A young company breeds predatory mites for strawberry growers. Staff now scatter the mites by hand, mixed into loose husk carrier, which is slow and uneven. The company needs a self-propelled trolley that runs on the glasshouse's heating pipes and blows the mites over three table-top rows in one pass. Its first trolleys must be with growers this season, followed by 20 a year.

The mites must arrive alive. Rows are humid, the pipes are often wet, and people work there. There is no mains supply in the rows, and energy stops in an eight-hour day may last 10 minutes each. Between rows and houses, staff push the trolley over concrete. They change mite species daily, so cleaning must be quick.

The maker is a stainless tube and sheet shop with two TIG welders. No single tool may cost over €2,000.

| Need | Target or limit |
|---|---|
| Track | 51 mm pipes, 1,100 mm between centres, up to 10 mm too wide in places |
| Release points | mid-track, and at least 900 mm to each side |
| Height adjustment | 350 mm at every release point |
| Dose, all rows together | 70–220 mL/min |
| Carrier | 6 kg; one filling lasts 2 h at full dose |
| Speed | up to 0.8 m/s |
| Filling height | 1.4 m above the row's floor at most |
| Overall length | 2.6 m at most |
| Doorway | 1.8 m wide, 2.1 m high |
| Loaded mass | 300 kg at most |
| Handling | 200 N on an outstretched part; 200 N pull; 100 kg person on the deck |
| People in its way | stops before contact; ISO 3691-4, PL d |
| Emptying and cleaning the dosing parts | no tools, 15 minutes |
| Build cost | €25,000 |

# The design

**What the row asks for**

I size everything for 300 kg. The governing cases are:
- two diagonal wheels carrying all of it, 1,470 N each
- a 200 N hand on the structure that reaches out to a side row
- a person's 1,000 N step on the deck
- a stop from 0.8 m/s on wet pipe

**Holding on to wet pipes**

1. *Both axles are driven.* A stop at 1.5 m/s² needs a friction coefficient of 1.5/9.81 = 0.15 with four braked rollers, but about 0.31 with two, which wet steel may not give. A second gearmotor and inverter would also work. One motor and a second chain cost less. Bare, that chain would leave both its sprockets open to a hand under the deck, so sheet walls that end 2 mm below the deck and a screwed trough enclose it. The trough leaves 23 mm for the chain's sag, and still hangs 10 mm higher than the flanges.

2. *Steel rollers, with a nylon flange outside each pipe.* The treads are 100 mm in diameter. Each flange has 7 mm of play, so a gauge 14 mm too wide still runs. With the pipe against the flange, the 25 mm axle carries 1,470 N at 82 mm beyond its bearing: 121 N·m / 1,534 mm³ = 79 MPa. The rear axle's keyseat for the drive chain sees 115 N·m / 1,252 mm³ = 92 MPa before its notch; its fatigue life has to be worked out.

3. *A 0.25 kW brake motor on a 20:1 worm gearbox.* Rolling at 2% and speeding up at 0.3 m/s² take 59 + 90 = 149 N. At the drive shaft that is 149 × 0.05 × 25/17 = 11 N·m, against 16 rated. At 103 rpm the 25:17 chain gives 0.8 m/s. The spring brake has a hand release for pushing the trolley out.

**A frame that needs no tooling**

4. *Welded 304 box tube, 40 × 40 × 2, or × 1.5 for three of the cross tubes.* Cast or pressed frames need tools that 20 a year can't repay. If the sills alone carried the load at mid-span, they would see 1,470 × 1,340/4 / 3,470 = 142 MPa; 304 yields at about 210. Steel sleeves carry the through-bolts' preload, which would crush a 2 mm wall.

5. *Four castors outside the pipes.* Each is rated at 160 kg, so two can carry 300 kg. With them down, the treads stand 75 mm above the concrete. The front pair folds up by hand, so the front rollers can settle on pipes that begin lower.

**Eight hours without mains**

6. *A petrol generator, 2.2 kW and 35 kg.* The trolley draws about 1.4 kW. Eight hours take 11 kWh, or about 85 kg of batteries at 130 Wh/kg, plus a charger. The generator is cheaper and refuels at the row's end. Its exhaust is the price, and carbon monoxide makes it too high: a battery with inverter must take over, in packs that one person can lift. If changed at midday it weighs 85/2/0.8 = 53 kg, with a fifth for losses and reserve.

**Mites that never meet a fan**

7. *Air first, mites after.* The blower's 140 mm impeller runs at 9,500 rpm, 70 m/s at its rim, so carrier can't pass through it. Clean air goes into a manifold with six venturis, which draw the carrier in. Feeding into a pressurised pipe would blow carrier back through the meters. Each 13.5 mm jet passes 35 m³/h at 68 m/s, and the 25 mm hose then runs at 20 m/s. The feed port should lie about 3 mbar below room pressure, an estimate still to be tested.

8. *One meter for each of six hoses, two hoses to a head.* One meter and a splitter would cost less, but hoses of different lengths would share unevenly. Each silicone rotor has six pockets and gives 3.7 mL a turn, so 3.2–10 rpm covers the dose. The stepper's 3 N·m gives 150 N at the rotor's rim.

9. *One trough over all six.* Its sides slope at 62°. Below the screen it holds (46 + 368)/2 × 303 × 400 mm³ = 25 L, plus 7 L above the slopes. Two agitators, rated at 5 N·m, keep the husk from bridging; the lower loops sweep 3 mm above the floor.

**Three rows, then a 1.8 m door**

10. *Hinged arms on a front mast.* Fixed arms would be over 2 m wide. These swing back 90° beside the cabinet, and index plungers lock them at both ends. A 200 N hand at 560 mm, plus the head's own weight, makes 140 N·m. That gives about 105 MPa where the pivot hole cuts the 40 mm tube, ignoring the barrel welded into it.

11. *Posts set by hand.* Motors on three posts and six nozzles would add cost for a setting that changes with the crop. A knob clamps each post, and a rubber collar catches a dropped head. The outer heads move 400 mm. The centre socket rises to a stay from the cabinet, which leaves 230 mm.

**Stopping before someone is touched**

12. *A safety scanner under each end.* From 0.8 m/s the stop takes 0.8 × 0.15 + 0.8²/(2 × 1.5) = 0.333 m. The field reaches 0.8 m beyond the bumper, and the nozzle tips lead the bumper by 191 mm, so 276 mm remain. The tips are soft silicone. Bumpers are the last resort.

13. *Slow row ends.* The rail sensor leads its axle by only 308 mm, less than a full-speed stop. The PLC therefore counts the way on an axle encoder and holds the last 1.5 m to 0.3 m/s, from which a stop takes 75 mm.

**Hoses and cables**

14. Hoses leave the cabinet's belly and rise as one bundle at the mast. Free lengths at the heads take up the drop and aim. Under the deck, cables run forward in a tray on the far side, clear of both chains. Mains switchgear is locked in the console; the cabinet gets 24 V, its signals and the blower's screened cable.

**Making**

- Frame, posts and arms: sawn 304 tube, TIG welded; the frame's bolt patterns are drilled after welding, so distortion doesn't shift them.
- Panels and plates: mostly laser-cut 304, folded where needed.
- Deck: 2 mm aluminium, punched and embossed.
- Axles: 304 bar with milled keyseats; rollers are turned from steel, flanges from nylon.
- Meter housings: milled acetal, which needs no mould.
- Venturis: sintered PA12, since their curved passages can't be drilled.
- Rotors: silicone pressed onto turned cores; 120 a year justify one simple mould, whose price must be asked: €2,000 at most.
- Bought: motors, generator, blower, bearings, chains, castors, scanners and controls.

**Assembly and service**

1. Weld and drill the frame; fit axles, gearmotor and chains, then the long chain's trough.
2. Fit castors, sensors, scanners, bumpers, deck and drive cover.
3. Mount stand, console and generator.
4. Build the dosing unit on the bench, lower it into the cabinet, and bolt the cabinet down.
5. Erect the mast, close the cabinet with its back wall and lid, then fit arms and heads; lay hoses and cables.
6. Teach the rows, test the stops and calibrate each meter.

For cleaning, the door opens on wing latches. Knurled nuts free the drain gate and the meter windows, and each rotor pulls out by its grip.

**Check against the brief**

- Track: met, 14 mm too wide still runs.
- Release points: met with the nozzles straight ahead, 1,008 and 1,112 mm to the sides; the centre nozzles pivot 52 mm off the middle. Missed with the outer ones turned 60° inward, about 780 and 880 mm: their aim must stop at 24° and 53°.
- Height adjustment: missed. 400 mm outside, only 230 mm at the centre. The centre socket's top and the stay must come down 120 mm, to give 350; the hose bundle must then clear the post, and the centre hoses take up the longer drop beside the stay without kinking.
- Dose: met by calculation. At the lowest rate each rotor empties a pocket about every 3 s, or 2.5 m at full speed; evenness is to be tested, and may take more, smaller pockets.
- Filling: met, 32 L lasts 145 minutes at full dose. It holds 6 kg if the carrier weighs at least 0.19 kg/L, to be confirmed.
- Speed: met, 0.8 m/s.
- Filling height: met, about 1.25 m.
- Length: met, about 2.31 m over nozzle tips and conduit.
- Doorway: met, 1.62 m wide folded and 1.82 m high on castors.
- Mass: estimated at 237 kg empty and 243 kg loaded; to be weighed. The battery adds 53 − 35 = 18 kg, plus its inverter.
- Handling: a hand pressing down on the arm's end is met, 105 MPa of 210; a sideways pull at a head, which twists the mast on its 6 mm foot plate, puts 200 × 1,060/350 = 606 N on each post, 737 mm up. The plate needs gussets, sized for up to 447 N·m at each post, then a test. Grip hoop met, about 35 MPa of 210. The longest deck joist sees 184 MPa of 210 with its ends taken as hinged; the sheet between joists is to be worked out and tested.
- People: by calculation it stops before contact along the track; stopping times, and PL d for the whole stop chain, are still to be proven. Missed at the outer heads and at the castors' outer edges: they lie outside the 1.4 m wide field. Radars watch the heads' way, but have no safety rating. Ones rated for PL d must replace them and look both ways, to be tested over the crop, whose leaves could trip them; the scanners' field must reach past the castors, clear of the tables' legs.
- Energy stops: to be tested, by timing the midday battery change once the packs are drawn.
- Cleaning: partly missed. Hopper, rotors and meter chambers need no tools, but taking off the screen or the venturis does. Both need hand-turned fasteners, and the screen a switch that stops the agitators when it is off. Time to be tested.
- Damp: the blackened chains, sprockets and axle end caps would rust; stainless ones must replace them.
- First trolleys this season: not shown; suppliers' delivery times are needed.
- Cost: not costed; the parts list must be priced before release. The single travel motor, stock tube and hand-set heads serve it; the battery and the PL d radars count against it.

A weak spot I accept: the long chain under the deck has no idler. Four I don't: no sensor notices a blocked hose, so each needs a pressure switch; the lid has no seal, and must get one; the console and its conduit overhang the rear bumper, which must stand further out; and until the battery is in, exhaust means running with the vents open. The cabinet's louvres also face the generator, so the mites' survival is to be tested.

None of these changes is in the model that follows; all of them must be before I release it.

design.py (build123d, millimetres) builds the pieces and their assembly, and ends with product, the parts list, where each made piece names the folder of its shop programs. Its other words: bodies: what moves as one, the first standing still; joins: how the copies of a body hold; joints: a tree, each at 0 in the pose drawn; stops: copies that meet at the end of a range; couples: gears, screws, belts and cables; cables: drawn only; order: each copy with the way it comes from, and how far; show: about six seconds of the product at work; carries: the load of its use; yearly: how many are made in a year; spec: the ratings, loads, sizes and flows of such a product; drives: what moves each axis; tools: tool points with their payload. Part 1 of 6:

FILE: design.py
"""Pipe-rail trolley that blows predatory mites over three rows of strawberries."""

import math

from build123d import *


# Stock: stainless box tube (side, wall, corner radius), sheet and plate
TUBE, THIN_TUBE, LIGHT_TUBE, SOCKET_TUBE, MANIFOLD_TUBE = (40, 2, 4), (40, 1.5, 3), (25, 1.5, 3), (45, 2, 4), (60, 2, 4)
BAR, LIGHT_BAR, SOCKET = TUBE[0], LIGHT_TUBE[0], SOCKET_TUBE[0]
SHEET, THIN_PLATE, PLATE, FOOT_T, THICK_PLATE = 1.2, 3, 5, 6, 10
CLEAR = {3: 3.4, 4: 4.5, 5: 5.5, 6: 6.6, 8: 9, 10: 11}  # ISO 273 clearance holes
PILOT, CLINCH_HOLE = 3.8, 6.4  # for 4.8 tapping screws, and M5 clinch nuts
ACCESS = {5: 11, 8: 16}
CRUSH_D, CRUSH_WALL, WELD_PLAY = {8: 12, 10: 20}, {8: 1.5, 10: 4}, 0.2
BREATHER, RAIL_BREATHER_X, SLOPE_BREATHER_X = 4, -630, 235  # let the air out of a tube that is welded shut
PANEL_HOLE, LATCH_FLATS = 22.5, 20.2  # IEC 60947-5-1 buttons; quarter-turn latches have two flats

# Track: 51 mm heating pipes
PIPE_D, PIPE_WALL, GAUGE = 51, 2.25, 1100
PIPE_X, SUPPORT_X, TRAVEL = (-1170, 1170), (-1120, 520), 465  # a short length of the row

# Frame
FRAME_TOP, FRAME_X, FRAME_HALF = 330, (-920, 970), 580
FRAME_Z, SILL_Z, SILL_Y, SILL_END = FRAME_TOP - BAR / 2, FRAME_TOP - 1.5 * BAR, 475, 925
RAIL_Y, REAR_X, FRONT_X = FRAME_HALF - BAR / 2, FRAME_X[0] + BAR / 2, FRAME_X[1] - BAR / 2
BAY_X, CROSS_X, MAST_TUBE_X = -145, (0, 480), 880  # cross tubes
BEARER_Y, DRIVE_BEARER_Y = 160, -260
JOIST_Y = 350  # under the walkways
DECK_T, DECK_HALF, DECK_SCREW_Y = 2, 560, (-480, -300, 300, 480)
DECK_Z = FRAME_TOP + DECK_T
DECK_SCREW_X = (REAR_X, BAY_X, *CROSS_X, MAST_TUBE_X)
DRIVE_BAY = (-850, -170, -240)  # opening under the drive cover: from x, to x, inner y
TRAY_X, TRAY_Y, TRAY, TRAY_GATE = (-915, 895), 290, (70, 40, 22), (190, 330)  # width, tabs, walls; it drains at its open ends
CONDUIT_AT = (410, 135)  # where it rises into the cabinet
DECK_PORT, DECK_PORTS = 80, ((-830, TRAY_Y), CONDUIT_AT, (815, TRAY_Y))  # cable ways
HATCH_X, HATCH_HALF, HATCH_EDGE = (590, 850), 210, 12  # it lies on the deck, over the front sprocket
HATCH_WINDOW, HATCH_WINDOW_Y = (200, 160), 100  # one on each side of the joist
RIB, RIB_PITCH, RIB_ANGLE = (28, 4, 1.5), 55, 45  # tread is embossed, as rolled tread plate isn't stocked
BUMPER, BUMPER_STUD_Y, BUMPER_CAP, BUMPER_SEAM = (92, 1150, 40), (-380, 0, 380), 25, 1.5
SENSOR_X, SENSOR_Z, SENSOR_D, SENSOR_NOSE = 978, 222, 30, 21  # from the middle, both ways: the front bumper leads its bracket by 63
SCANNER, SCANNER_BASE, SCANNER_HOLES, SCANNER_SOCKET_Z = (80, 95), 52, (34, 20), -26  # side and height; it hangs head down
SCANNER_BACK, SCANNER_GAP, SCANNER_BRACKET = 85, 5, (50, 15, 55)  # from an end tube's middle and underside; width, lap and drop

# Running gear: UCP205 pillow blocks, DIN 6885 keys 8 x 7, ISO 606 chain 08B-1
WHEELBASE, SHAFT_D = 1340, 25
BLOCK_HEIGHT, BLOCK_FOOT, BLOCK_PITCH, INSERT = 36.5, (140, 38, 15), 105, (36, 34)
BLOCK_SLOT, DRIVE_FOLLOWS = 8, 6  # an axle slides 8 outward, and the drive follows the rear one for 6: 14 in all, where two links take 12.7
SLOT_LINER, BLOCK_WASHER = 16, (25, 10.5, 4)  # the bolts clamp steel, not the plastic foot; DIN 7349
SHAFT_GAP = 4  # round a shaft where it passes a guard, wherever it is set
AXLE_X, AXLE_Z = (-WHEELBASE / 2, WHEELBASE / 2), SILL_Z - BAR / 2 - BLOCK_HEIGHT
TREAD_D, TREAD_W, ROLLER_BOSS, FLANGE_D, FLANGE_T, CAP_D, CAP_T = 100, 82.5, 8, 150, 12, 45, 10  # 7 of side play: a gauge up to 14 too wide runs
RAIL_TOP = AXLE_Z - TREAD_D / 2
ROLLER_HOLES = (6, 64, 26)  # count, circle, diameter
ROLLER_Y = SILL_Y + INSERT[1] / 2
FLANGE_Y = ROLLER_Y + ROLLER_BOSS + TREAD_W
AXLE_HALF, AXLE_TAP, AXLE_DRILL, FLANGE_EDGE, CAP_EDGE = FLANGE_Y + FLANGE_T - 0.5, 20, 25, 2, 1
KEY_W, KEY_H, KEY_DEPTH, HUB_KEYWAY, LONG_KEY, SHORT_KEY = 8, 7, 4, 3.3, 40, 25
CHAIN_PITCH, CHAIN_PLATE, CHAIN_W, CHAIN_ROLLER, TOOTH_W, SPROCKET_HUB = 12.7, 11.8, 17, 8.5, 7.2, (52, 24.4)
AXLE_TEETH, DRIVE_TEETH, LONG_CHAIN_Y, DRIVE_CHAIN_Y = 17, 25, -30, -432
KEY_OFFSET = 10  # middle of a sprocket's key from its teeth
AXLE_KEYS = ((-535, LONG_KEY), (535, LONG_KEY), (LONG_CHAIN_Y + KEY_OFFSET, SHORT_KEY), (DRIVE_CHAIN_Y + KEY_OFFSET, SHORT_KEY))
LUG, LUG_HOLE, LUG_GAP, TENSION_L = (30, 32), 12, 25, 50
ENCODER_ARM = 58
GUARD_X, GUARD_SCREW_X, GUARD_SCREW_Z, GUARD_W, GUARD_DROP = (-55 - BLOCK_SLOT, 75), (-35, 35), 60, 54, 50  # from the rear axle, behind its flange
CASING_HALF, CASING_Y, CASING_Z = 726, (-60, 17), (172, FRAME_TOP - 2)  # round the long chain
TROUGH_Z, TROUGH_SCREW_X, TROUGH_SCREW_Z = (149, 196), (-550, 0, 550), 184  # it leaves 23 for the chain's sag

# Travel drive: size 50 worm gearbox with a size 63 brake motor, which points to the rear
DRIVE_X, PAD, GEARBOX_Y, GEARBOX_HALF, GEARBOX_PCD = -486, (130, 34, 12), -355, 46, 85
DRIVE_Z, PAD_X = FRAME_TOP + PAD[2] + BLOCK_HEIGHT, DRIVE_X + BLOCK_SLOT / 2 - DRIVE_FOLLOWS
WORM_DROP, MOTOR_FLANGE, MOTOR_L, COWL_D, RELEASE_X = 50, 80, 249, 121, -285
BRAKE_SWITCH = (28, 16, 18)
DRIVE_SHAFT_Y = (-FRAME_HALF, GEARBOX_Y + GEARBOX_HALF - 1)
DRIVE_KEYS = ((GEARBOX_Y, LONG_KEY), (DRIVE_CHAIN_Y - KEY_OFFSET, SHORT_KEY))
BRACKET_W, BRACKET_BOLT_X = 120, 40
COVER_X, COVER_Y, COVER_H, COVER_T = (-855, -160), (-540, -235), 148, 2
COVER_GLANDS = ((-500, DECK_Z + 45), (-470, DECK_Z + 45))  # y, z in the rear wall
OIL_HOLE_D, OIL_HOLE = 9, (-550, 440)  # x, z in the near wall, over the drive chain

# Castors (holes 80 x 60), and the pivot that legs and arms share (ISO 7379 shoulder screw 20 x 70; 50 of it carry the bushes)
CASTOR_HOLES, CASTOR_PLATE, CASTOR_OFFSET, CASTOR_TRAIL, CASTOR_DROP, CASTOR_D = (80, 60), (105, 85, 5), 30, 35, 78, 100
LEG_DROP, REAR_LEG_Y, LEG_X, LEG_STUB = 89, 675, 460, 60
REAR_SWIVEL = (-110, 150)
PIN_D, PIN_L, BARREL_D, BUSH_D, BARREL_L, INDEX_R, INDEX_D, INDEX_HOLE, STOP_D, STOP_L = 20, 50, 30, 23, 46.6, 44, 12, 13, 12, 22
PIN_THREAD, PIN_THREAD_L, PLUNGER_THREAD, PLUNGER_STROKE, BOSS_D, BOSS_L = 16, 22, 20, 15, 28, 24  # M16; GN 817, M20 x 1.5
PIN_SEAT = 2 * THICK_PLATE  # the rest of the shoulder: in the cheeks of an arm's fork, or sunk in a leg's boss
LEG_PLATE_Y = FRAME_HALF + LEG_STUB + THICK_PLATE
LEG_Y = LEG_PLATE_Y + PIN_L / 2
STOP_OFF = BAR / 2 + STOP_D / 2
LEG_FOLD = math.degrees(math.asin((BAR + INDEX_D) / 2 / INDEX_R))  # the raised leg lies on the index pin
LEG_SPARE = 8  # it lifts off the pin to free it, and rides up on a floor until the flanges carry the trolley
LEG_STOPS = ((STOP_OFF, -36), tuple(Vector(-STOP_OFF, -22).rotate(Axis.Z, -LEG_FOLD - LEG_SPARE))[:2])

# Generator
GENERATOR_X, GENERATOR, GENERATOR_FOOT_X, MOUNT_H = -587, (535, 430, 482), 183, 20

# Console: x runs up its slope, z out of its face
CONSOLE_AT, CONSOLE_TILT, CONSOLE, BOX_DEPTH, BOX_LIP, DOOR_GAP = (-908, 0, 848), 38, (380, 480, 200), 183, 20, 2
STAND_X, STAND_Y, STAND_FOOT, SLOPE_END, SPACER = -878, BEARER_Y, (-920, -820, 230), 390, (20, 12)
STAND_BOLTS = ((REAR_X, 210), (-838, BEARER_Y))
CONSOLE_BOLT_X, STAND_TIE_X = (70, 340), (110, SLOPE_END - BAR / 2)
SLOPE_Z = -SPACER[1] - BAR / 2
MOUNTING_PLATE, MOUNTING_Z, MOUNTING_WINDOW = (334, 420, 3), SHEET + SPACER[1], (85, 340)  # the fan's air passes behind the devices
CONSOLE_RAIL_X, DIN_RAIL, DIN_HOLES = (130, 275), (35, 390, 7.5), 130  # EN 60715
PANEL_AT, PANEL, PANEL_CUT, PANEL_STUDS = (282, 88), (150, 200), (118, 168), (134, 184)
STOP_AT, RESET_AT, SELECTOR_AT, JOG_AT = ((x, -127) for x in (303, 222, 182, 142))
MODEM_AT, MODEM, LOCK_X, LOCK_Y, CONSOLE_HINGE_Y = (140, 90), (115, 135, 10), 47.5, 145, 212
GLAND_Z, GLAND_D, CONDUIT_GLAND_D, CONDUIT_GLAND_Y = 42, 16, 32, -20
SIGNAL_GLAND_Y, EARTH_GLAND_Y, MAINS_GLAND_Y, MOTOR_GLAND_Y = [200 - 26 * k for k in range(8)], -95, -130, (-200, -165)
GLAND_Y = (*SIGNAL_GLAND_Y, EARTH_GLAND_Y, MAINS_GLAND_Y, *MOTOR_GLAND_Y)
FAN_X, FAN_CUT, FAN_GRILLE, FAN_DEPTH = (105, 285), 125, 148, 40
REAR_SENSOR_AT, REAR_SENSOR_EYE, REAR_SENSOR_D, SENSOR_HOLES = (30, -65), (-15, 0, -45), 46, 12  # under the console's floor

# Cabinet
CABINET_X, CABINET_HALF, DOOR_FACE, DOOR_Z, ROOF_Z, ROOF_HALF, EAVE_Z = (-120, 585), 212, 230, (550, 1230), 1413, 105, 1236
POST_X = (CABINET_X[0] + SHEET + LIGHT_BAR / 2, CABINET_X[1] - SHEET - LIGHT_BAR / 2)
POST_Y, INNER_HALF = CABINET_HALF - LIGHT_BAR / 2, CABINET_HALF - LIGHT_BAR
INNER_X = (POST_X[0] + LIGHT_BAR / 2, POST_X[1] - LIGHT_BAR / 2)
BASE_END, BASE_TOP, SKIRT_Z, BELLY_Z, FLOOR_Z = 535, DECK_Z + LIGHT_BAR, 397, 404, 498
SKIRT_Y = CABINET_HALF - LIGHT_TUBE[2] - SHEET  # inner face
BELLY_HALF, BELLY_SLOPE, SKIRT_NOTCH_X, SHORT_LEG_X = 82, 40, 374, 62
ROOF_SLOPE = math.atan2(ROOF_Z - EAVE_Z, DOOR_FACE - ROOF_HALF)
LID_HINGE_Y, LID_HINGE_X, DOOR_HINGE_Z, HINGE_OFF, HINGE_OPEN, DOOR_OPEN = 87, (20, 445), (632, 1145), 7, 150, 110
ROOF_RIB, ROOF_RIB_Z, GASKET = 20, 1268, (15, 20)  # ribs under the lid's hinges; the seals' section as sold
LATCH_X, LATCH_Z, ISOLATOR_AT, BACK_SCREW_Z = -76, (681, 1066), (454, 835), (620, 900, 1180)
TONGUE_Z, TONGUE_L, REST_Z, REST_L = (1256, 1290), 42, 1248, 32  # the lid is lifted by a tongue, which lies on a rest
HAND_SLOT, HAND_SLOT_Z = (170, 38), 1384
HOOP, HOOP_DEPTH, HOOP_BEND, HOOP_Y, HOOP_KNEE_Z = (10, 1.5, 2.5), LIGHT_BAR, 35, (172, 100), 1290  # flat tube behind the slot; y of its legs and its top corners
VENT_Z, VENT, VENT_WINDOW, LOUVRE, LOUVRE_PITCH, LOUVRE_COUNT = 1282, (286, 92, 1), (250, 72), (110, 12, 6), (124, 18), (2, 4)
VENT_HOLES = (268, 74)
LID_STRIP, BELLY_DRAINS, HOSE_SLOT, SLOT_TRIM = 32, (10, 120), (6, 136, 38), 1.5  # drains: diameter, y; the hoses' slots: from and to along the slope, width
DOOR_SENSOR_AT, DOOR_SENSOR = (-164, 740), (26, 88, 26)  # y, z of its screws in the rear wall; it feels the lower latch's cam
CLIP_H, DOOR_CLIP_X, WALL_CLIPS, LEAD_CLIP_X, LEAD_CLIP_Y = 9, 503, ((100, 780), (-150, 800)), (250, 0), (130, -130, -390)  # for the isolator's and the sensors' leads

# Dosing board, in a sealed case on the front wall
CASE_AT, CASE, CASE_WALL, CASE_LID, CASE_HOLES, CASE_POSTS = (-60, 1050), (130, 190, 70), 3, 8, (60, 110), (112, 172)
BOARD, BOARD_HOLES, BOARD_Z, PLUG_H = (160, 90, 1.6), (150, 80), 14, 12
METER_PLUGS, AGITATOR_PLUGS, SUPPLY_PLUG, SIGNAL_PLUG = [(22 * k - 55, -32) for k in range(6)], ((-42, 32), (-10, 32)), (52, 32), (18, 32)  # on the board

# Dosing unit: six meters in a row under one trough, their windows toward the door
DOSE_X, METER_X, PORT_Y, METER_Z = 130, [64 * (k - 2.5) for k in range(6)], -6, 815
HOUSING, CHAMBER_D, CHAMBER_Z, PORT_Z, PORT_D, PORT_SEAT, HANG_HOLES = (62, 60, 40), 40.4, 13, 26.5, 16, (22.2, 8), (14, 6.5)
NEMA_HOLES, NEMA_PILOT, SEAL, METER_SHAFT, METER_MOTOR_L = 47.14, (38.2, 2.5), (24, 7), 14, 145  # NEMA 23 face
WINDOW_T, WINDOW_CUT, WINDOW_STUD = 6, 21, (35, 15)  # two corners are cut away round the motor's screws; the studs' length and depth
ROTOR_D, ROTOR_W, CORE_D, POCKET_D, POCKETS, METER_KEY = 40, 25.6, 28, 8, 6, (5, 14, 2.3)
GRIP_D, GRIP_L, GRIP_GROOVE = 25, 24, (22, 4, 13)  # the core stands out through the window; groove: diameter, from and to behind the end
HOUSING_CORNER, SEAL_FLOOR, CORE_W, CORE_EDGE, INLET, INLET_R, INLET_DEPTH = 4, 10, 26.8, 0.2, (32, 22), 6.5, 19
HANG_TAP, STUD_TAP, EAR_X, EAR_T = (11, 13), (16.5, 19), 16.5, 4  # tapped and drilled depths; the venturi's ear
HOPPER_Z, HOPPER_L, HOPPER_HALF, HOPPER_FLOOR, HOPPER_SLOPE = METER_Z + HOUSING[1] / 2 + THIN_PLATE, 400, 184, 46, 62
HOPPER_END, RIM_HALF, RIM_SCREW_X, FILLING_SCREW_X, SINK_D = HOPPER_L / 2 + SHEET, CABINET_HALF - 2, 170, (360, 530), 9
SCREEN_T, SCREEN_DROP, SCREEN_STUD_X = 2, 30, 120
SCREEN_SLOT, SCREEN_PITCH, SCREEN_COUNT = (80, 8), (92, 13), (4, 25)  # passes no finger (ISO 13857), and no lump wider than a pocket
DRAIN, DRAIN_Y, LIP_Y, LIP, GATE, GATE_STUDS, GATE_LIFT = (120, 60), 30, 22, (150, 40), (190, 130, 20), (80, 105), 68  # y runs up the near slope
AGITATOR_Z, AGITATOR_D, AGITATOR_X, AGITATOR_STUDS, SLEEVE, LOOP = (36, 116), 12, (-245, 217), 26, (22, 52), (4, 40, 31, 8)  # the lower loops sweep 3 over the floor
AGITATOR_FLAT = (11, 1)  # length and depth, for the motor's set screw
MANIFOLD_Y, MANIFOLD_Z, MANIFOLD_X, GROMMET_HOLE, GROMMET_LIP, DUCT_PLAY = 38, 750, (-205, 220), 36, 2, 2
VENTURI_D, JET_D, MIXING_D, DIFFUSER_D, HOSE_D, HOSE_BORE, CUFF = 30, 13.5, 16, 22, 32, 25, 28
JET_END, DROP_Z, MIXING_Z, VENTURI_END, DROP_LEAN = 84, 104, (106, 186), 232, 35  # from the manifold's axis
BLOWER_X, BLOWER_D, BLOWER_W, BLOWER_INLET, BLOWER_FOOT, BLOWER_HOLES = 455, 168, 70, 90, 105, (148, 70)
SHELF_X, SHELF_Z, SHELF_PORT = (368, 542), 570, (420, CONDUIT_AT[1])
GRILLE = (8, 11, 8)  # over the blower's inlet: slot width, pitch, count

# Mast, arms and heads
MAST_X, MAST_Y, MAST_FOOT, MAST_BOLT_Y, BEAM_Z = 945, 175, (860, 1000, 265), 240, 1075
HINGE_Y, HEAD_Y, BEAM_GAP, ARM_STOP_V, QUADRANT_R = 500, 1060, 35, 35, 58
BEAM_TOP = BEAM_Z + BAR / 2
ARM_Z = BEAM_TOP - PIN_L / 2
FORK_BACK, CHEEK_HALF, PACKER = 100, 22, (60, 30)
SOCKET_Z, KNOB_DOWN, HEAD_DROP, CENTRE_DROP, SHELF_TOPS, COLLAR = 1050, 20, 400, 230, (1665, 1800), (56, 20)
ARM_SOCKET_TOP, MAST_SOCKET_TOP = (SHELF_TOPS[0] - THIN_PLATE - COLLAR[1] - drop for drop in (HEAD_DROP, CENTRE_DROP))  # a head that is let go lands on its rubber collar
HEAD_POST_Z, POST_STOP_Z = (1036, SHELF_TOPS[1] - THIN_PLATE), SOCKET_Z - 4.6
NOZZLE_SHELF, AIM_AT, SWIVEL = (95, 18, 85), (40, 52), (100, 60, 28)  # the shelf's front, near and far edge; the swivel's length, width and waist
NOZZLE_X, NOZZLE_WALL = (-95, 70), 1.5  # from the swivel's stud
TIP_X, TIP_R, TIP_DIP, TIP_L, TIP_D, TIP_WALL = (52, 90), 150, 15, 140, 31, 3.5
SADDLE_X, SADDLE_HOLES, SADDLE_GAP = 40, 23, 1.5  # the feet stand off the swivel, so that the screws squeeze the nozzle
AIM_R, AIM_SWING = math.hypot(SADDLE_X, SADDLE_HOLES), 2 * math.degrees(math.atan2(SADDLE_HOLES, SADDLE_X))
HANDLE_Z, HANDLE, HEAD_STUB_Z, HEAD_STUB, RADAR, RADAR_HOLES = 1730, (10, 110, 65, 20), 1740, 25, (45, 44), ((-14, -14), (14, 14))
BEACON_X, BEACON_Y, BEACON_HOLES, STAY_Z, STAY_PLATE, STAY_HOLES = 20, -105, 22, 1380, (100, 44), 35
MAST_STOP_Y, MAST_STOP_HOLES = -100, 20
ARM_TIE_Y, HOSE_X, HOSE_Z = (265, 690), MAST_X - BAR / 2 - HOSE_D / 2 - 3, 1046  # a pair of hoses passes behind the fork, under its stop pins

X, Y, Z = Vector(1, 0, 0), Vector(0, 1, 0), Vector(0, 0, 1)
SIDES = (-1, 1)
CUT = Mode.SUBTRACT
UP = (Align.CENTER, Align.CENTER, Align.MIN)


# Features

def place(origin, z=Z, x=None):
    """A frame at origin whose z (and x) point the given ways."""
    return Plane(origin, x_dir=x, z_dir=z).location


def block(xs, ys, zs, mode=Mode.ADD):
    with Locations(tuple(sum(span) / 2 for span in (xs, ys, zs))):
        Box(*(abs(b - a) for a, b in (xs, ys, zs)), mode=mode)


def both(half):
    return -half, half


def rounds(d, starts, way, length, mode=Mode.ADD):
    """Cylinders that run from each start along way."""
    with Locations(*(place(start, way) for start in starts)):
        Cylinder(d / 2, length, align=UP, mode=mode)


def disc(d, z0, z1, mode=Mode.ADD):
    rounds(d, [(0, 0, z0)], Z, z1 - z0, mode)


def drill(d, starts, way, depth):
    rounds(d, starts, way, depth, CUT)


def blind_holes(thread, core, starts, way, tapped, drilled, point=140):
    """Tapped holes, with the tap drill running on to its point."""
    tip = drilled + core / 2 / math.tan(math.radians(point / 2))
    section = outline([(0, 0), (thread / 2, 0), (thread / 2, tapped), (core / 2, tapped), (core / 2, drilled), (0, tip)])
    for start in starts:
        add(Solid.revolve(Plane.XZ * section, 360, Axis.Z).moved(place(start, way)), mode=CUT)


def outline(points, radius=0):
    face = Face(Wire.make_polygon(points))
    return face.fillet_2d(radius, face.vertices()) if radius else face


def prism(face, plane, start, end, mode=Mode.ADD):
    extrude(plane.offset(start) * face, end - start, dir=plane.z_dir, mode=mode)


def rounded(xs, ys, radius):
    return outline([(xs[0], ys[0]), (xs[1], ys[0]), (xs[1], ys[1]), (xs[0], ys[1])], radius)


def slab(xs, ys, zs, radius, mode=Mode.ADD):
    prism(rounded(xs, ys, radius), Plane.XY, *zs, mode)


def turned(profile, mode=Mode.ADD):
    """A body of revolution about z, from (diameter, z) corners."""
    revolve(Plane.XZ * outline([(d / 2, z) for d, z in profile]), Axis.Z, mode=mode)


def ring(outer, bore, length, edge=0.5, lead=0.5):
    turned([(bore + 2 * lead, 0), (outer - 2 * edge, 0), (outer, edge), (outer, length - edge), (outer - 2 * edge, length),
            (bore + 2 * lead, length), (bore, length - lead), (bore, lead)])


def hexagon(flats, z0, z1):
    with BuildSketch() as section:
        RegularPolygon(flats / 2, 6, major_radius=False)
    prism(section.face(), Plane.XY, z0, z1)


def box_tube(stock, axis, start, end, high=None):
    side, wall, radius = stock
    with BuildSketch() as section:
        RectangleRounded(side, high or side, radius)
        RectangleRounded(side - 2 * wall, (high or side) - 2 * wall, radius - wall, mode=CUT)
    prism(section.face(), {"X": Plane.YZ, "Y": Plane.ZX, "Z": Plane.XY}[axis], start, end)


def corner(a, b, c, radius):
    """Where an arc of that radius leaves a-b, its middle, and where it joins b-c."""
    back, on = (a - b).normalized(), (c - b).normalized()
    half = math.radians(back.get_angle(on)) / 2
    return b + back * radius / math.tan(half), b + (back + on).normalized() * radius * (1 / math.sin(half) - 1), b + on * radius / math.tan(half)


def filleted(points, radii):
    """The lines and arcs of a path with rounded corners."""
    points, edges = [Vector(p) for p in points], []
    last = points[0]
    for a, b, c, radius in zip(points, points[1:], points[2:], radii):
        arc = corner(a, b, c, radius)
        edges += [Edge.make_line(last, arc[0]), Edge.make_three_point_arc(*arc)]
        last = arc[2]
    return edges + [Edge.make_line(last, points[-1])]


def folded(points, t, radius=None):
    """The section of a bent sheet: the metal lies left of the line; the inside radius is t unless given."""
    points, radius = [Vector(p) for p in points], radius or t
    lefts = [Z.cross(b - a).normalized() for a, b in zip(points, points[1:])]
    mitres = [lefts[0], *((a + b) / (1 + a.dot(b)) for a, b in zip(lefts, lefts[1:])), lefts[-1]]
    inner = [p + m * t for p, m in zip(points, mitres)]
    turns = [a.cross(b).Z > 0 for a, b in zip(lefts, lefts[1:])]
    return Face(Wire(filleted(points, [radius + t * left for left in turns]) + filleted(inner, [radius + t * (not left) for left in turns])
                     + [Edge.make_line(points[k], inner[k]) for k in (0, -1)]))


def pan(length, width, depth, t):
    """Four walls folded up from a floor on z = 0; they meet corner to corner for a weld."""
    for plane, across, along in ((Plane.XZ, length / 2, width / 2), (Plane.YZ, width / 2, length / 2)):
        prism(folded([(-across, depth), (-across, 0), (across, 0), (across, depth)], t), plane, *both(along - 2 * t))
        for side in SIDES:
            prism(rounded((side * (across - t), side * across), (2 * t, depth), 0), plane, *both(along - t - 0.2))


def bent_rod(d, points, radius, wall=0, mode=Mode.ADD):
    path = Wire(filleted(points, [radius] * len(points)))
    with BuildSketch(Plane(points[0], z_dir=Vector(points[1]) - Vector(points[0]))) as section:
        Circle(d / 2)
        if wall:
            Circle(d / 2 - wall, mode=CUT)
    sweep(section.sketch, path, mode=mode)


def keyseats(keys):
    """Closed seats for 8 x 7 keys in the top of a shaft along y."""
    for y, length in keys:
        with BuildSketch(Plane.XY.offset(SHAFT_D / 2 - KEY_DEPTH)) as seat:
            with Locations((0, y)):
                SlotOverall(length, KEY_W, rotation=90)
        extrude(seat.sketch, KEY_H, mode=CUT)


def hub_keyway(z0, z1):
    block((0, SHAFT_D / 2 + HUB_KEYWAY), both(KEY_W / 2), (z0, z1), CUT)


def sleeve_holes(bolt, starts, way, depth):
    drill(CRUSH_D[bolt] + WELD_PLAY, starts, way, depth)


def latch_holes(centres):
    with BuildSketch() as hole:
        Circle(PANEL_HOLE / 2)
        Rectangle(2 * PANEL_HOLE, LATCH_FLATS, mode=Mode.INTERSECT)
    for centre in centres:
        prism(Pos(centre) * hole.face(), Plane.XY, 0, SHEET, CUT)


def grid(pitch, z=0):
    return [(a * pitch[0] / 2, b * pitch[1] / 2, z) for a in SIDES for b in SIDES]


def pitch_d(teeth):
    return CHAIN_PITCH / math.sin(math.pi / teeth)


# Frame

def make_side_rail():
    with BuildPart() as rail:
        box_tube(TUBE, "X", FRAME_X[0] + BAR, FRAME_X[1])
        drill(BREATHER, [(RAIL_BREATHER_X, -BAR / 2, 0)], Y, BAR)
    return rail.part


def block_bolts():
    """Where they pass a sill: at the slack end of the blocks' slots."""
    return [x + math.copysign(BLOCK_SLOT / 2, x) + s * BLOCK_PITCH / 2 for x in AXLE_X for s in SIDES]


def make_sill():
    with BuildPart() as sill:
        box_tube(TUBE, "X", FRAME_X[0], SILL_END)
        sleeve_holes(10, [(x, 0, BAR / 2) for x in block_bolts()], -Z, BAR)
        drill(PILOT, [(AXLE_X[1], -BAR / 2, AXLE_Z + ENCODER_ARM - SILL_Z)], Y, TUBE[1])  # encoder's torque arm
        drill(PILOT, [(AXLE_X[0] + x, BAR / 2, AXLE_Z + GUARD_SCREW_Z - SILL_Z) for x in GUARD_SCREW_X], -Y, TUBE[1])  # nip guard
    return sill.part


def cross_tube(half=FRAME_HALF - BAR, bolts=(), deck=True, bumper=False, stock=TUBE):
    with BuildPart() as tube:
        box_tube(stock, "Y", -half, half)
        if bolts:
            sleeve_holes(8, [(0, y, BAR / 2) for y in bolts], -Z, BAR)
        if deck:
            drill(PILOT, [(0, y, BAR / 2) for y in DECK_SCREW_Y], -Z, stock[1])
        if bumper:
            sleeve_holes(8, [(BAR / 2, y, 0) for y in BUMPER_STUD_Y], -X, BAR)
    return tube.part


def make_rear_tube():
    return cross_tube(REAR_LEG_Y + BAR / 2, both(STAND_BOLTS[0][1]), bumper=True)


def make_bay_tube():
    return cross_tube(stock=THIN_TUBE)


def make_cross_tube():
    return cross_tube(bolts=both(POST_Y), stock=THIN_TUBE)


def make_mast_tube():
    return cross_tube(bolts=both(MAST_BOLT_Y))


def make_front_tube():
    return cross_tube(bolts=both(MAST_BOLT_Y), deck=False, bumper=True)


def bearer(bolts, screws=()):
    with BuildPart() as tube:
        box_tube(TUBE, "X", FRAME_X[0] + BAR, BAY_X - BAR / 2)
        sleeve_holes(8, [(x, 0, BAR / 2) for x in bolts], -Z, BAR)
        if screws:
            drill(CLEAR[8], [(x, 0, BAR / 2) for x in screws], -Z, TUBE[1])
            drill(ACCESS[8], [(x, 0, -BAR / 2) for x in screws], Z, TUBE[1])
    return tube.part


def make_bearer():
    return bearer([STAND_BOLTS[1][0]], [GENERATOR_X + s * GENERATOR_FOOT_X for s in SIDES])


def make_drive_bearer():
    return bearer([DRIVE_X + s * BRACKET_BOLT_X for s in SIDES])


def plain_tube(stock, axis, start, end):
    with BuildPart() as tube:
        box_tube(stock, axis, start, end)
    return tube.part


def joist(start, end):
    """It lies under the deck, between the cross tubes at start and end."""
    return plain_tube(LIGHT_TUBE, "X", start + BAR / 2, end - BAR / 2)


def make_rear_joist():
    return joist(REAR_X, BAY_X)


def make_middle_joist():
    return joist(*CROSS_X)


def make_front_joist():
    return joist(CROSS_X[1], MAST_TUBE_X)


def crush_sleeve(bolt, length):
    with BuildPart() as sleeve:
        disc(CRUSH_D[bolt], *both(length / 2))
        disc(CRUSH_D[bolt] - 2 * CRUSH_WALL[bolt], *both(length / 2), CUT)
    return sleeve.part


def make_bolt_sleeve():
    return crush_sleeve(8, BAR)


def make_block_sleeve():
    """The nut sits wholly on its end, and 18 kN of preload put 90 MPa on its wall."""
    return crush_sleeve(10, BAR)


def make_short_sleeve():
    return crush_sleeve(8, LIGHT_BAR)


def make_rear_leg():
    return plain_tube(TUBE, "Z", -LEG_DROP, -BAR / 2)


def make_leg_stub():
    return plain_tube(TUBE, "Z", 0, LEG_STUB)


def welded_cap(width, high):
    with BuildPart() as cap:
        slab(both(width / 2 - 0.5), both(high / 2 - 0.5), (0, SHEET), 3.5)
    return cap.part


def make_tube_cap():
    return welded_cap(BAR, BAR)


def make_small_cap():
    return welded_cap(LIGHT_BAR, LIGHT_BAR)


def make_castor_plate():
    with BuildPart() as plate:
        slab(both(CASTOR_PLATE[0] / 2), both(CASTOR_PLATE[1] / 2), (0, CASTOR_PLATE[2]), 4)
        drill(CLEAR[8], grid(CASTOR_HOLES), Z, CASTOR_PLATE[2])
    return plate.part


def make_bearing_pad():
    with BuildPart() as pad:
        slab(both(PAD[0] / 2), both(PAD[1] / 2), (0, PAD[2]), 3)
        drill(10, [(s * BLOCK_PITCH / 2, 0, 0) for s in SIDES], Z, PAD[2])  # M10
    return pad.part


def make_tension_lug():
    with BuildPart() as lug:
        slab(both(LUG[0] / 2), (-LUG_HOLE, LUG[1] - LUG_HOLE), (0, PLATE), 1)
        drill(8, [(0, 0, 0)], Z, PLATE)  # M8
    return lug.part


def make_sensor_bracket():
    reach, rise = REAR_X - BAR / 4 + SENSOR_X, FRAME_Z - BAR / 2 - SENSOR_Z
    with BuildPart() as bracket:
        prism(folded([(-SENSOR_NOSE, 0), (reach, 0), (reach, rise)], PLATE, 6.5), Plane.XZ, *both(SENSOR_D - 3))
        drill(SENSOR_D + 0.5, [(0, 0, 0)], Z, PLATE)
    return bracket.part


def scanner_holes(x):
    """In a scanner's back, from its top."""
    return [(x, y, z - SCANNER_BASE / 2) for y, z, _ in grid(SCANNER_HOLES)]


def make_scanner_bracket():
    """Its foot laps under an end tube; the scanner's back lies on x = 0, and its top on z = 0."""
    width, lap, drop = SCANNER_BRACKET
    line = [(SCANNER_BACK - BAR / 2 + lap, SCANNER_GAP), (-THIN_PLATE, SCANNER_GAP), (-THIN_PLATE, SCANNER_GAP - drop)]
    with BuildPart() as bracket:
        prism(folded(line, THIN_PLATE), Plane.XZ, *both(width / 2))
        drill(CLEAR[5], scanner_holes(0), -X, THIN_PLATE)
    return bracket.part


def make_cable_tray():
    """It carries the conduit and the leads along the far side, away from both chains; its tabs are welded under the cross tubes."""
    width, high, wall = TRAY
    with BuildPart() as tray:
        prism(folded([(-width / 2, high), (-width / 2, 0), (width / 2, 0), (width / 2, high)], SHEET), Plane.YZ, *TRAY_X)
        for start, end in zip(DECK_SCREW_X, DECK_SCREW_X[1:]):
            block((start + BAR / 2, end - BAR / 2), both(width), (wall, high), CUT)
        block(TRAY_GATE, (-width, 4 * SHEET - width / 2), (0, high), CUT)  # the conduit leaves here
    return tray.part


def deck_bolts():
    """Where M8 bolts pass the deck."""
    rows = [*STAND_BOLTS, *((GENERATOR_X + s * GENERATOR_FOOT_X, BEARER_Y) for s in SIDES), *((x, POST_Y) for x in CROSS_X),
            (MAST_TUBE_X, MAST_BOLT_Y), (FRONT_X, MAST_BOLT_Y)]
    return [(x, s * y) for x, y in rows for s in SIDES]


def deck_screws():
    return [(x, y) for x in DECK_SCREW_X for y in DECK_SCREW_Y]


def hatch_screws():
    return [(x, y) for x in (HATCH_X[0] + HATCH_EDGE, HATCH_X[1] - HATCH_EDGE) for y in both(HATCH_HALF - HATCH_EDGE)]


def hatch_windows():
    return [(sum(HATCH_X) / 2, y) for y in both(HATCH_WINDOW_Y)]


def tread(covered, screws):
    """The tread's ribs (x, y, angle), clear of those rectangles and screws."""
    room, covered = RIB[0] / 2 + 12, covered + [(x, x, y, y) for x, y in screws]
    spots = [(FRAME_X[0] + RIB_PITCH * (i + 0.75), RIB_PITCH * (j + 0.5), RIB_ANGLE * (-1) ** (i + j)) for i in range(34) for j in range(-10, 10)]
    return [(x, y, round(turn)) for x, y, turn in spots if not any(x0 - room < x < x1 + room and y0 - room < y < y1 + room for x0, x1, y0, y1 in covered)]


def deck_ribs():
    """Wherever nothing stands on the deck."""
    covered = [(FRAME_X[0], BAY_X + BAR / 2, -DECK_HALF, 0), (FRAME_X[0], BASE_END, -CABINET_HALF, CABINET_HALF), (*MAST_FOOT[:2], *both(MAST_FOOT[2])), (*HATCH_X, *both(HATCH_HALF))]
    return tread(covered + [(x - DECK_PORT / 2, x + DECK_PORT / 2, y - DECK_PORT / 2, y + DECK_PORT / 2) for x, y in DECK_PORTS], deck_screws())


def hatch_ribs():
    edge = RIB[0] / 2 + 3
    return [(x, y, turn) for x, y, turn in tread([], hatch_screws()) if HATCH_X[0] + edge < x < HATCH_X[1] - edge and abs(y) < HATCH_HALF - edge]


def emboss(ribs):
    length, width, high = RIB
    rib = Solid.extrude_taper(rounded(both(length / 2 + high), both(width / 2 + high), 0), Z * high, 45)
    for z, mode in ((DECK_T, Mode.ADD), (0, CUT)):
        with Locations(*(Pos(x, y, z) * Rot(0, 0, turn) for x, y, turn in ribs)):
            add(rib, clean=False, mode=mode)


def make_deck():
    with BuildPart() as deck:
        block(FRAME_X, both(DECK_HALF), (0, DECK_T))
        block(DRIVE_BAY[:2], (-DECK_HALF, DRIVE_BAY[2]), (0, DECK_T), CUT)
        with Locations(*DECK_PORTS):
            Box(DECK_PORT, DECK_PORT, DECK_T, align=UP, mode=CUT)
        with Locations(*hatch_windows()):
            Box(*HATCH_WINDOW, DECK_T, align=UP, mode=CUT)
        drill(CLEAR[8], deck_bolts(), Z, DECK_T)
        drill(CLEAR[5], deck_screws(), Z, DECK_T)
        drill(CLINCH_HOLE, hatch_screws(), Z, DECK_T)
        emboss(deck_ribs())
    return deck.part


def make_deck_hatch():
    with BuildPart() as hatch:
        block(HATCH_X, both(HATCH_HALF), (0, DECK_T))
        drill(CLEAR[5], hatch_screws(), Z, DECK_T)
        emboss(hatch_ribs())
    return hatch.part


# Running gear and drive

def make_axle():
    with BuildPart() as axle:
        rounds(SHAFT_D, [(0, -AXLE_HALF, 0)], Y, 2 * AXLE_HALF)  # bright bar, h9
        keyseats(AXLE_KEYS)
        for s in SIDES:
            blind_holes(8, 6.8, [(0, s * AXLE_HALF, 0)], -s * Y, AXLE_TAP, AXLE_DRILL, 118)
    return axle.part


def make_drive_shaft():
    with BuildPart() as shaft:
        rounds(SHAFT_D, [(0, DRIVE_SHAFT_Y[0], 0)], Y, DRIVE_SHAFT_Y[1] - DRIVE_SHAFT_Y[0])  # bright bar, h9
        chamfer(shaft.edges().filter_by(GeomType.CIRCLE), 1)
        keyseats(DRIVE_KEYS)
    return shaft.part


def make_roller():
    length = ROLLER_BOSS + TREAD_W
    with BuildPart() as roller:
        turned([(SHAFT_D + 1, 0), (INSERT[0] - 1, 0), (INSERT[0], 0.5), (INSERT[0], ROLLER_BOSS), (TREAD_D - 4, ROLLER_BOSS), (TREAD_D, ROLLER_BOSS + 2),
                (TREAD_D, length - 1), (TREAD_D - 2, length), (SHAFT_D + 1, length), (SHAFT_D, length - 0.5), (SHAFT_D, 0.5)])
        hub_keyway(0, length)
        with PolarLocations(ROLLER_HOLES[1] / 2, ROLLER_HOLES[0], 30):
            Cylinder(ROLLER_HOLES[2] / 2, length, align=UP, mode=CUT)
    return roller.part


def make_flange():
    with BuildPart() as flange:
        ring(FLANGE_D, SHAFT_D, FLANGE_T, FLANGE_EDGE)
    return flange.part


def make_end_cap():
    with BuildPart() as cap:
        ring(CAP_D, CLEAR[8], CAP_T, CAP_EDGE)
    return cap.part


def make_nip_guard():
    """It lies on the sill's inner face, y = 0, and goes round under the drive chain; the axle is at x = z = 0."""
    top = GUARD_SCREW_Z + 12
    with BuildPart() as guard:
        prism(folded([(0, top), (0, -GUARD_DROP), (GUARD_W, -GUARD_DROP), (GUARD_W, -SHAFT_D / 2 - 4)], SHEET), Plane.YZ, *GUARD_X)
        with BuildSketch(Plane.XZ):
            with Locations((-BLOCK_SLOT / 2, top)):
                SlotCenterToCenter(2 * top, SHAFT_D + BLOCK_SLOT + 2 * SHAFT_GAP, rotation=90)  # clears the axle over its whole take-up
        extrude(amount=-SHEET, mode=CUT)
        drill(CLEAR[5], [(x, 0, GUARD_SCREW_Z) for x in GUARD_SCREW_X], Y, SHEET)
    return guard.part


def casing_notches():
    """The cross tubes lie in the upper ones; the axles come up into the lower ones, which clear them over their whole take-up."""
    for x in (BAY_X, *CROSS_X):
        block((x - BAR / 2 - 1, x + BAR / 2 + 1), CASING_Y, (FRAME_TOP - BAR, FRAME_TOP), CUT)
    for x in AXLE_X:
        middle, half = x + math.copysign(BLOCK_SLOT / 2, x), (SHAFT_D + BLOCK_SLOT) / 2 + SHAFT_GAP
        block((middle - half, middle + half), CASING_Y, (CASING_Z[0], AXLE_Z + SHAFT_D / 2 + SHAFT_GAP), CUT)


def make_chain_wall():
    """The near wall and both ends of the long chain's casing; they reach up to the deck, so that no hand gets over them."""
    near, far = CASING_Y[0], CASING_Y[1] - SHEET
    with BuildPart() as wall:
        prism(folded([(-CASING_HALF, far), (-CASING_HALF, near), (CASING_HALF, near), (CASING_HALF, far)], SHEET), Plane.XY, *CASING_Z)
        casing_notches()
        block((0, CASING_HALF), (-LIGHT_BAR / 2 - 2, far), (FRAME_TOP - LIGHT_BAR - 2, FRAME_TOP), CUT)  # the front joist passes here
        drill(PILOT, [(x, near, TROUGH_SCREW_Z) for x in TROUGH_SCREW_X], Y, SHEET)
    return wall.part


def make_chain_plate():
    """The casing's far wall."""
    with BuildPart() as plate:
        block(both(CASING_HALF), (CASING_Y[1] - SHEET, CASING_Y[1]), CASING_Z)
        casing_notches()
        drill(PILOT, [(x, CASING_Y[1], TROUGH_SCREW_Z) for x in TROUGH_SCREW_X], -Y, SHEET)
    return plate.part


def make_chain_trough():
    """It closes the casing from below, up to the axles, and drains through its floor."""
    width = CASING_Y[1] - CASING_Y[0] + 2 * SHEET
    with BuildPart() as trough:
        pan(2 * (CASING_HALF + SHEET + 1), width, TROUGH_Z[1] - TROUGH_Z[0], SHEET)
        for s in SIDES:
            drill(CLEAR[5], [(x, s * width / 2, TROUGH_SCREW_Z - TROUGH_Z[0]) for x in TROUGH_SCREW_X], -s * Y, SHEET)
        drill(BELLY_DRAINS[0], [(x, 0, 0) for x in TROUGH_SCREW_X], Z, SHEET)
    return trough.part


def gearbox_holes():
    return [(x, z) for x, z, _ in grid([GEARBOX_PCD * math.cos(math.radians(45))] * 2)]


def make_drive_bracket():
    foot, reach = FRAME_TOP - DRIVE_Z, DRIVE_BEARER_Y - GEARBOX_Y - GEARBOX_HALF
    with BuildPart() as bracket:
        prism(folded([(0, GEARBOX_HALF), (0, foot), (reach + BAR / 2 - 2, foot)], PLATE, 6.5), Plane.YZ, *both(BRACKET_W / 2))
        drill(CLEAR[8], [(x, 0, z) for x, z in gearbox_holes()], Y, PLATE)
        with BuildSketch(Plane.XY.offset(foot)):
            with Locations(*((s * BRACKET_BOLT_X, reach) for s in SIDES)):
                SlotCenterToCenter(2 * DRIVE_FOLLOWS, CLEAR[8])  # to tension the chain, and to follow the rear axle
        extrude(amount=PLATE, mode=CUT)
    return bracket.part


COVER_AT = Pos(sum(COVER_X) / 2, sum(COVER_Y) / 2, DECK_Z + COVER_H) * Rot(180, 0, 0)


def make_drive_cover():
    """Built as it is folded, open side up."""
    length, width, t = COVER_X[1] - COVER_X[0], COVER_Y[1] - COVER_Y[0], COVER_T
    mid_x, mid_y = sum(COVER_X) / 2, sum(COVER_Y) / 2
    with BuildPart() as cover:
        pan(length, width, COVER_H, t)
        for s, screw_x in zip(SIDES, (REAR_X, BAY_X)):
            block((s * (length / 2 - t), s * length / 2), both(width / 2), (COVER_H - 2 * t, COVER_H), CUT)
            foot = [(s * (length / 2 - t), COVER_H - 4 * t), (s * (length / 2 - t), COVER_H), (screw_x - mid_x + s * 10, COVER_H)]
            prism(folded(foot[::-s], t), Plane.XZ, *both(width / 2 - t - 0.2))
            drill(CLEAR[5], [(screw_x - mid_x, mid_y - y, COVER_H) for y in DECK_SCREW_Y[:2]], -Z, t)
        with BuildSketch(Plane.XZ.offset(-width / 2)):
            with Locations((PAD_X - mid_x, COVER_H)):
                SlotCenterToCenter(2 * (DRIVE_Z - DECK_Z), SHAFT_D + BLOCK_SLOT + 2 * SHAFT_GAP, rotation=90)  # drops over the drive shaft
        extrude(amount=t, mode=CUT)
        drill(GLAND_D + 0.5, [(-length / 2, mid_y - y, DECK_Z + COVER_H - z) for y, z in COVER_GLANDS], X, t)
        drill(OIL_HOLE_D, [(OIL_HOLE[0] - mid_x, width / 2, DECK_Z + COVER_H - OIL_HOLE[1])], -Y, t)
    return cover.part


# Folding legs and arms: each is built about its pivot

def make_swing_leg():
    with BuildPart() as leg:
        box_tube(TUBE, "Z", -LEG_DROP, BAR / 2)
        drill(BARREL_D, [(0, -BAR / 2, 0)], Y, BAR)
        drill(INDEX_HOLE, [(0, -BAR / 2, -INDEX_R)], Y, BAR)
    return leg.part


def make_barrel():
    with BuildPart() as barrel:
        ring(BARREL_D - WELD_PLAY, BUSH_D, BARREL_L)
    return barrel.part


def make_leg_plate():
    with BuildPart() as plate:
        slab((-48, 40), (-INDEX_R - 22, BAR / 2 + 4), (0, THICK_PLATE), 8)
        drill(BOSS_D + 2 * WELD_PLAY, [(0, 0), (0, -INDEX_R)], Z, THICK_PLATE)
        drill(STOP_D + 2 * WELD_PLAY, LEG_STOPS, Z, THICK_PLATE)
    return plate.part


def make_hinge_plate():
    """The upper cheek of an arm's fork."""
    half = [(-FORK_BACK, CHEEK_HALF), (-STOP_OFF - 14, ARM_STOP_V + 14), (-STOP_OFF + 14, ARM_STOP_V + 14), (INDEX_R + 22, CHEEK_HALF)]
    with BuildPart() as plate:
        prism(outline(half + [(x, -y) for x, y in reversed(half)], 8), Plane.XY, 0, THICK_PLATE)
        drill(PIN_D, [(0, 0)], Z, THICK_PLATE)
        drill(BOSS_D + 2 * WELD_PLAY, [(INDEX_R, 0)], Z, THICK_PLATE)
        drill(STOP_D + 2 * WELD_PLAY, [(-STOP_OFF, v) for v in both(ARM_STOP_V)], Z, THICK_PLATE)
    return plate.part


def make_hinge_cheek():
    """The lower one: 140 N m on the arm put 2.3 kN on each, and 35 MPa into the screw."""
    return flat_plate((-FORK_BACK, CHEEK_HALF), both(CHEEK_HALF), THICK_PLATE, 8, PIN_D, [(0, 0)])


def make_cheek_packer():
    with BuildPart() as packer:
        slab((-FORK_BACK, PACKER[0] - FORK_BACK), both(PACKER[1] / 2), (0, PIN_L - BAR), 4)
    return packer.part


def make_pivot_boss():
    """The screw's shoulder sits in an H7 seat and tightens on its floor, so that the castor bends the shoulder, and not the thread's neck."""
    length = BOSS_L + PIN_SEAT
    with BuildPart() as boss:
        ring(BOSS_D, PIN_THREAD, length)
        turned([(0, BOSS_L - 0.5), (PIN_THREAD, BOSS_L - 0.5), (PIN_THREAD + 1, BOSS_L), (PIN_D, BOSS_L), (PIN_D, length - 0.5), (PIN_D + 1, length), (0, length)], CUT)
    return boss.part


def make_plunger_boss():
    with BuildPart() as boss:
        ring(BOSS_D, PLUNGER_THREAD, BOSS_L)
    return boss.part


def make_stop_pin():
    with BuildPart() as pin:
        disc(STOP_D, 0, STOP_L)
    return pin.part


def make_quadrant():
    with BuildPart() as quadrant:
        with BuildSketch():
            Circle(QUADRANT_R)
            with Locations((-BAR / 2, BAR / 2)):
                Rectangle(2 * QUADRANT_R, 2 * QUADRANT_R, align=(Align.MIN, Align.MAX), mode=Mode.INTERSECT)
            Circle(BARREL_D / 2 + 0.2, mode=CUT)
            with Locations((INDEX_R, 0), (0, -INDEX_R)):
                Circle(INDEX_HOLE / 2, mode=CUT)
        extrude(amount=THIN_PLATE)
    return quadrant.part


def make_arm():
    with BuildPart() as arm:
        box_tube(TUBE, "X", -BAR / 2, HEAD_Y - HINGE_Y - SOCKET / 2)
        drill(BARREL_D, [(0, 0, BAR / 2)], -Z, BAR)
        drill(INDEX_HOLE, [(INDEX_R, 0, BAR / 2)], -Z, TUBE[1])
    return arm.part


# Mast and heads

def flat_plate(xs, ys, t, radius, d, holes):
    with BuildPart() as plate:
        slab(xs, ys, (0, t), radius)
        drill(d, holes, Z, t)
    return plate.part


def foot_plate(size, post, bolts):
    """Under two posts at x, +-y, with a window between them."""
    xs = [x - post[0] for x in size[:2]]
    with BuildPart() as foot:
        slab(xs, both(size[2]), (0, FOOT_T), 5)
        slab((xs[0] + 25, xs[1] - 25), both(post[1] - BAR - 10), (0, FOOT_T), 10, CUT)
        drill(CLEAR[8], [(x - post[0], s * y) for x, y in bolts for s in SIDES], Z, FOOT_T)
    return foot.part


def make_mast_foot():
    return foot_plate(MAST_FOOT, (MAST_X, MAST_Y), [(x, MAST_BOLT_Y) for x in (MAST_TUBE_X, FRONT_X)])


def make_mast_post():
    return plain_tube(TUBE, "Z", 0, BEAM_Z - BAR / 2 - DECK_Z - FOOT_T)


def make_beam():
    with BuildPart() as beam:
        box_tube(TUBE, "X", SOCKET / 2, HINGE_Y - BEAM_GAP)
        for d, side in ((CLEAR[5], -1), (ACCESS[5], 1)):
            drill(d, [(-MAST_STOP_Y + s * MAST_STOP_HOLES, 0, side * BAR / 2) for s in SIDES], -side * Z, TUBE[1])
    return beam.part

def post_socket(top):
    with BuildPart() as socket:
        box_tube(SOCKET_TUBE, "Z", 0, top - SOCKET_Z)
        drill(CLEAR[8], [(SOCKET / 2, 0, top - SOCKET_Z - KNOB_DOWN)], -X, SOCKET_TUBE[1])
    return socket.part


def make_mast_socket():
    return post_socket(MAST_SOCKET_TOP)


def make_arm_socket():
    return post_socket(ARM_SOCKET_TOP)


def make_stay():
    return plain_tube(LIGHT_TUBE, "X", 0, MAST_X - SOCKET / 2 - CABINET_X[1] - THIN_PLATE)


def make_stay_plate():
    return flat_plate(both(STAY_PLATE[0] / 2), both(STAY_PLATE[1] / 2), THIN_PLATE, 5, CLEAR[6], [(s * STAY_HOLES, 0) for s in SIDES])


def make_head_post():
    with BuildPart() as post:
        box_tube(TUBE, "Z", 0, HEAD_POST_Z[1] - HEAD_POST_Z[0])
        drill(PILOT, [(BAR / 2, 0, POST_STOP_Z - HEAD_POST_Z[0])], -X, TUBE[1])  # stop screw
    return post.part


def shelf_plate(rim):
    """It reaches rim from the post's axis on the sides away from the nozzle."""
    front, near, far = NOZZLE_SHELF
    half = AIM_SWING / 2 - math.degrees((CLEAR[5] - 5) / 2 / AIM_R)
    with BuildSketch() as plate:
        add(outline([(-rim, -rim), (rim, -rim), (rim, near), (front, near), (front, far), (-BAR / 2 + 6, far), (-rim, rim)], 3))
        with Locations(AIM_AT):
            Circle(CLEAR[6] / 2, mode=CUT)
            SlotArc(Edge.make_circle(AIM_R, start_angle=-half, end_angle=half), CLEAR[5], mode=CUT)
    return plate.face()


def make_nozzle_shelf():
    """The lower one goes round the post, and backs the collar."""
    with BuildPart() as shelf:
        prism(shelf_plate(COLLAR[0] / 2), Plane.XY, 0, THIN_PLATE)
        slab(both((BAR + WELD_PLAY) / 2), both((BAR + WELD_PLAY) / 2), (0, THIN_PLATE), TUBE[2], CUT)
    return shelf.part


def make_top_shelf():
    """The upper one also caps the post."""
    with BuildPart() as shelf:
        prism(shelf_plate(BAR / 2), Plane.XY, 0, THIN_PLATE)
    return shelf.part


def make_stop_collar():
    with BuildPart() as collar:
        slab(both(COLLAR[0] / 2), both(COLLAR[0] / 2), (0, COLLAR[1]), 6)
        slab(both(BAR / 2), both(BAR / 2), (0, COLLAR[1]), TUBE[2], CUT)
    return collar.part


def make_nozzle_swivel():
    length, width, waist = SWIVEL
    quarter = [(length / 2, width / 2), (length / 2 - 20, width / 2), (length / 2 - 30, waist / 2)]
    half = quarter + [(-x, y) for x, y in reversed(quarter)]
    with BuildPart() as swivel:
        prism(outline(half + [(x, -y) for x, y in reversed(half)], 3), Plane.XY, 0, PLATE)
        drill(6, [(0, 0)], Z, PLATE)  # M6
        drill(5, grid((2 * SADDLE_X, 2 * SADDLE_HOLES)), Z, PLATE)  # M5
    return swivel.part


def make_beacon_plate():
    return flat_plate((BEACON_X - 35, BEACON_X + 35), (BEACON_Y - 35, -BAR / 2), PLATE, 6, CLEAR[5], [(BEACON_X + s * BEACON_HOLES, BEACON_Y) for s in SIDES])


def make_head_stub():
    return plain_tube(TUBE, "X", 0, HEAD_STUB)


def make_radar_plate():
    return flat_plate(both(BAR / 2), both(BAR / 2), PLATE, TUBE[2], 4, RADAR_HOLES)  # M4


def u_path(start, reach, span):
    return [(start, 0, -span / 2), (reach, 0, -span / 2), (reach, 0, span / 2), (start, 0, span / 2)]


def make_handle():
    d, span, reach, radius = HANDLE
    with BuildPart() as handle:
        bent_rod(d, u_path(0, -reach, span), radius)
    return handle.part


def make_nozzle():
    with BuildPart() as nozzle:
        disc(HOSE_BORE, *NOZZLE_X)
        disc(HOSE_BORE - 2 * NOZZLE_WALL, *NOZZLE_X, CUT)
    return nozzle.part


# Console

ON_CONSOLE = Pos(CONSOLE_AT) * Rot(0, -CONSOLE_TILT, 0)
MITRE = (90 - CONSOLE_TILT) / 2
SLOPE_START = (STAND_X - CONSOLE_AT[0] + SLOPE_Z * math.sin(math.radians(CONSOLE_TILT))) / math.cos(math.radians(CONSOLE_TILT))
STAND_HEIGHT = (ON_CONSOLE * Pos(SLOPE_START, 0, SLOPE_Z)).position.Z - DECK_Z - FOOT_T


def make_stand_foot():
    return foot_plate(STAND_FOOT, (STAND_X, STAND_Y), STAND_BOLTS)


def make_stand_post():
    with BuildPart() as post:
        box_tube(TUBE, "Z", 0, STAND_HEIGHT + BAR)
        split(bisect_by=Plane((0, 0, STAND_HEIGHT), z_dir=Z.rotate(Axis.Y, MITRE)), keep=Keep.BOTTOM)
    return post.part


def make_stand_slope():
    with BuildPart() as slope:
        box_tube(TUBE, "X", SLOPE_START - BAR, SLOPE_END)
        split(bisect_by=Plane((SLOPE_START, 0, 0), z_dir=X.rotate(Axis.Y, -MITRE)), keep=Keep.TOP)
        sleeve_holes(8, [(x, 0, BAR / 2) for x in CONSOLE_BOLT_X], -Z, BAR)
        drill(BREATHER, [(SLOPE_BREATHER_X, -BAR / 2, 0)], Y, BAR)
    return slope.part


def make_stand_tie():
    return plain_tube(THIN_TUBE, "Y", *both(STAND_Y - BAR / 2))


def make_spacer():
    with BuildPart() as spacer:
        ring(SPACER[0], CLEAR[8], SPACER[1])
    return spacer.part


def make_console_pad():
    return flat_plate(both(BAR / 2), both(BAR / 2), SPACER[1], 3, CLEAR[8], [(0, 0)])


def console_bolts():
    return [(x - CONSOLE[0] / 2, s * STAND_Y) for x in CONSOLE_BOLT_X for s in SIDES]


def make_console_box():
    """Back, lower and upper wall; the sides are welded on."""
    length, width, _ = CONSOLE
    wall = BOX_DEPTH - 2 * SHEET
    with BuildPart() as box:
        prism(folded([(-length / 2, wall), (-length / 2, 0), (length / 2, 0), (length / 2, wall)], SHEET), Plane.XZ, *both(width / 2 - SHEET))
        for s in SIDES:
            lip = [(s * length / 2, wall - SHEET), (s * length / 2, BOX_DEPTH), (s * (length / 2 - BOX_LIP), BOX_DEPTH)]
            prism(folded(lip[::s], SHEET), Plane.XZ, *both(width / 2 - BOX_LIP - 0.5))
        drill(CLEAR[8], console_bolts(), Z, SHEET)
        drill(GLAND_D + 0.5, [(-length / 2, y, GLAND_Z) for y in GLAND_Y], X, SHEET)
        drill(CONDUIT_GLAND_D + 0.5, [(-length / 2, CONDUIT_GLAND_Y, GLAND_Z)], X, SHEET)
        drill(CLEAR[5], [(REAR_SENSOR_AT[0] - length / 2, REAR_SENSOR_AT[1] + y) for y in both(SENSOR_HOLES)], Z, SHEET)
    return box.part


def console_side(fans):
    length, width, _ = CONSOLE
    with BuildPart() as side:
        prism(folded([(width / 2, 0), (width / 2, BOX_DEPTH), (width / 2 - BOX_LIP, BOX_DEPTH)], SHEET), Plane.YZ, *both(length / 2 - SHEET / 2))
        for x in fans:
            with Locations((x - length / 2, width / 2, BOX_DEPTH / 2)):
                Box(FAN_CUT, 2 * SHEET, FAN_CUT, mode=CUT)
    return side.part


def make_console_side():
    return console_side(())


def make_fan_side():
    return console_side(FAN_X)
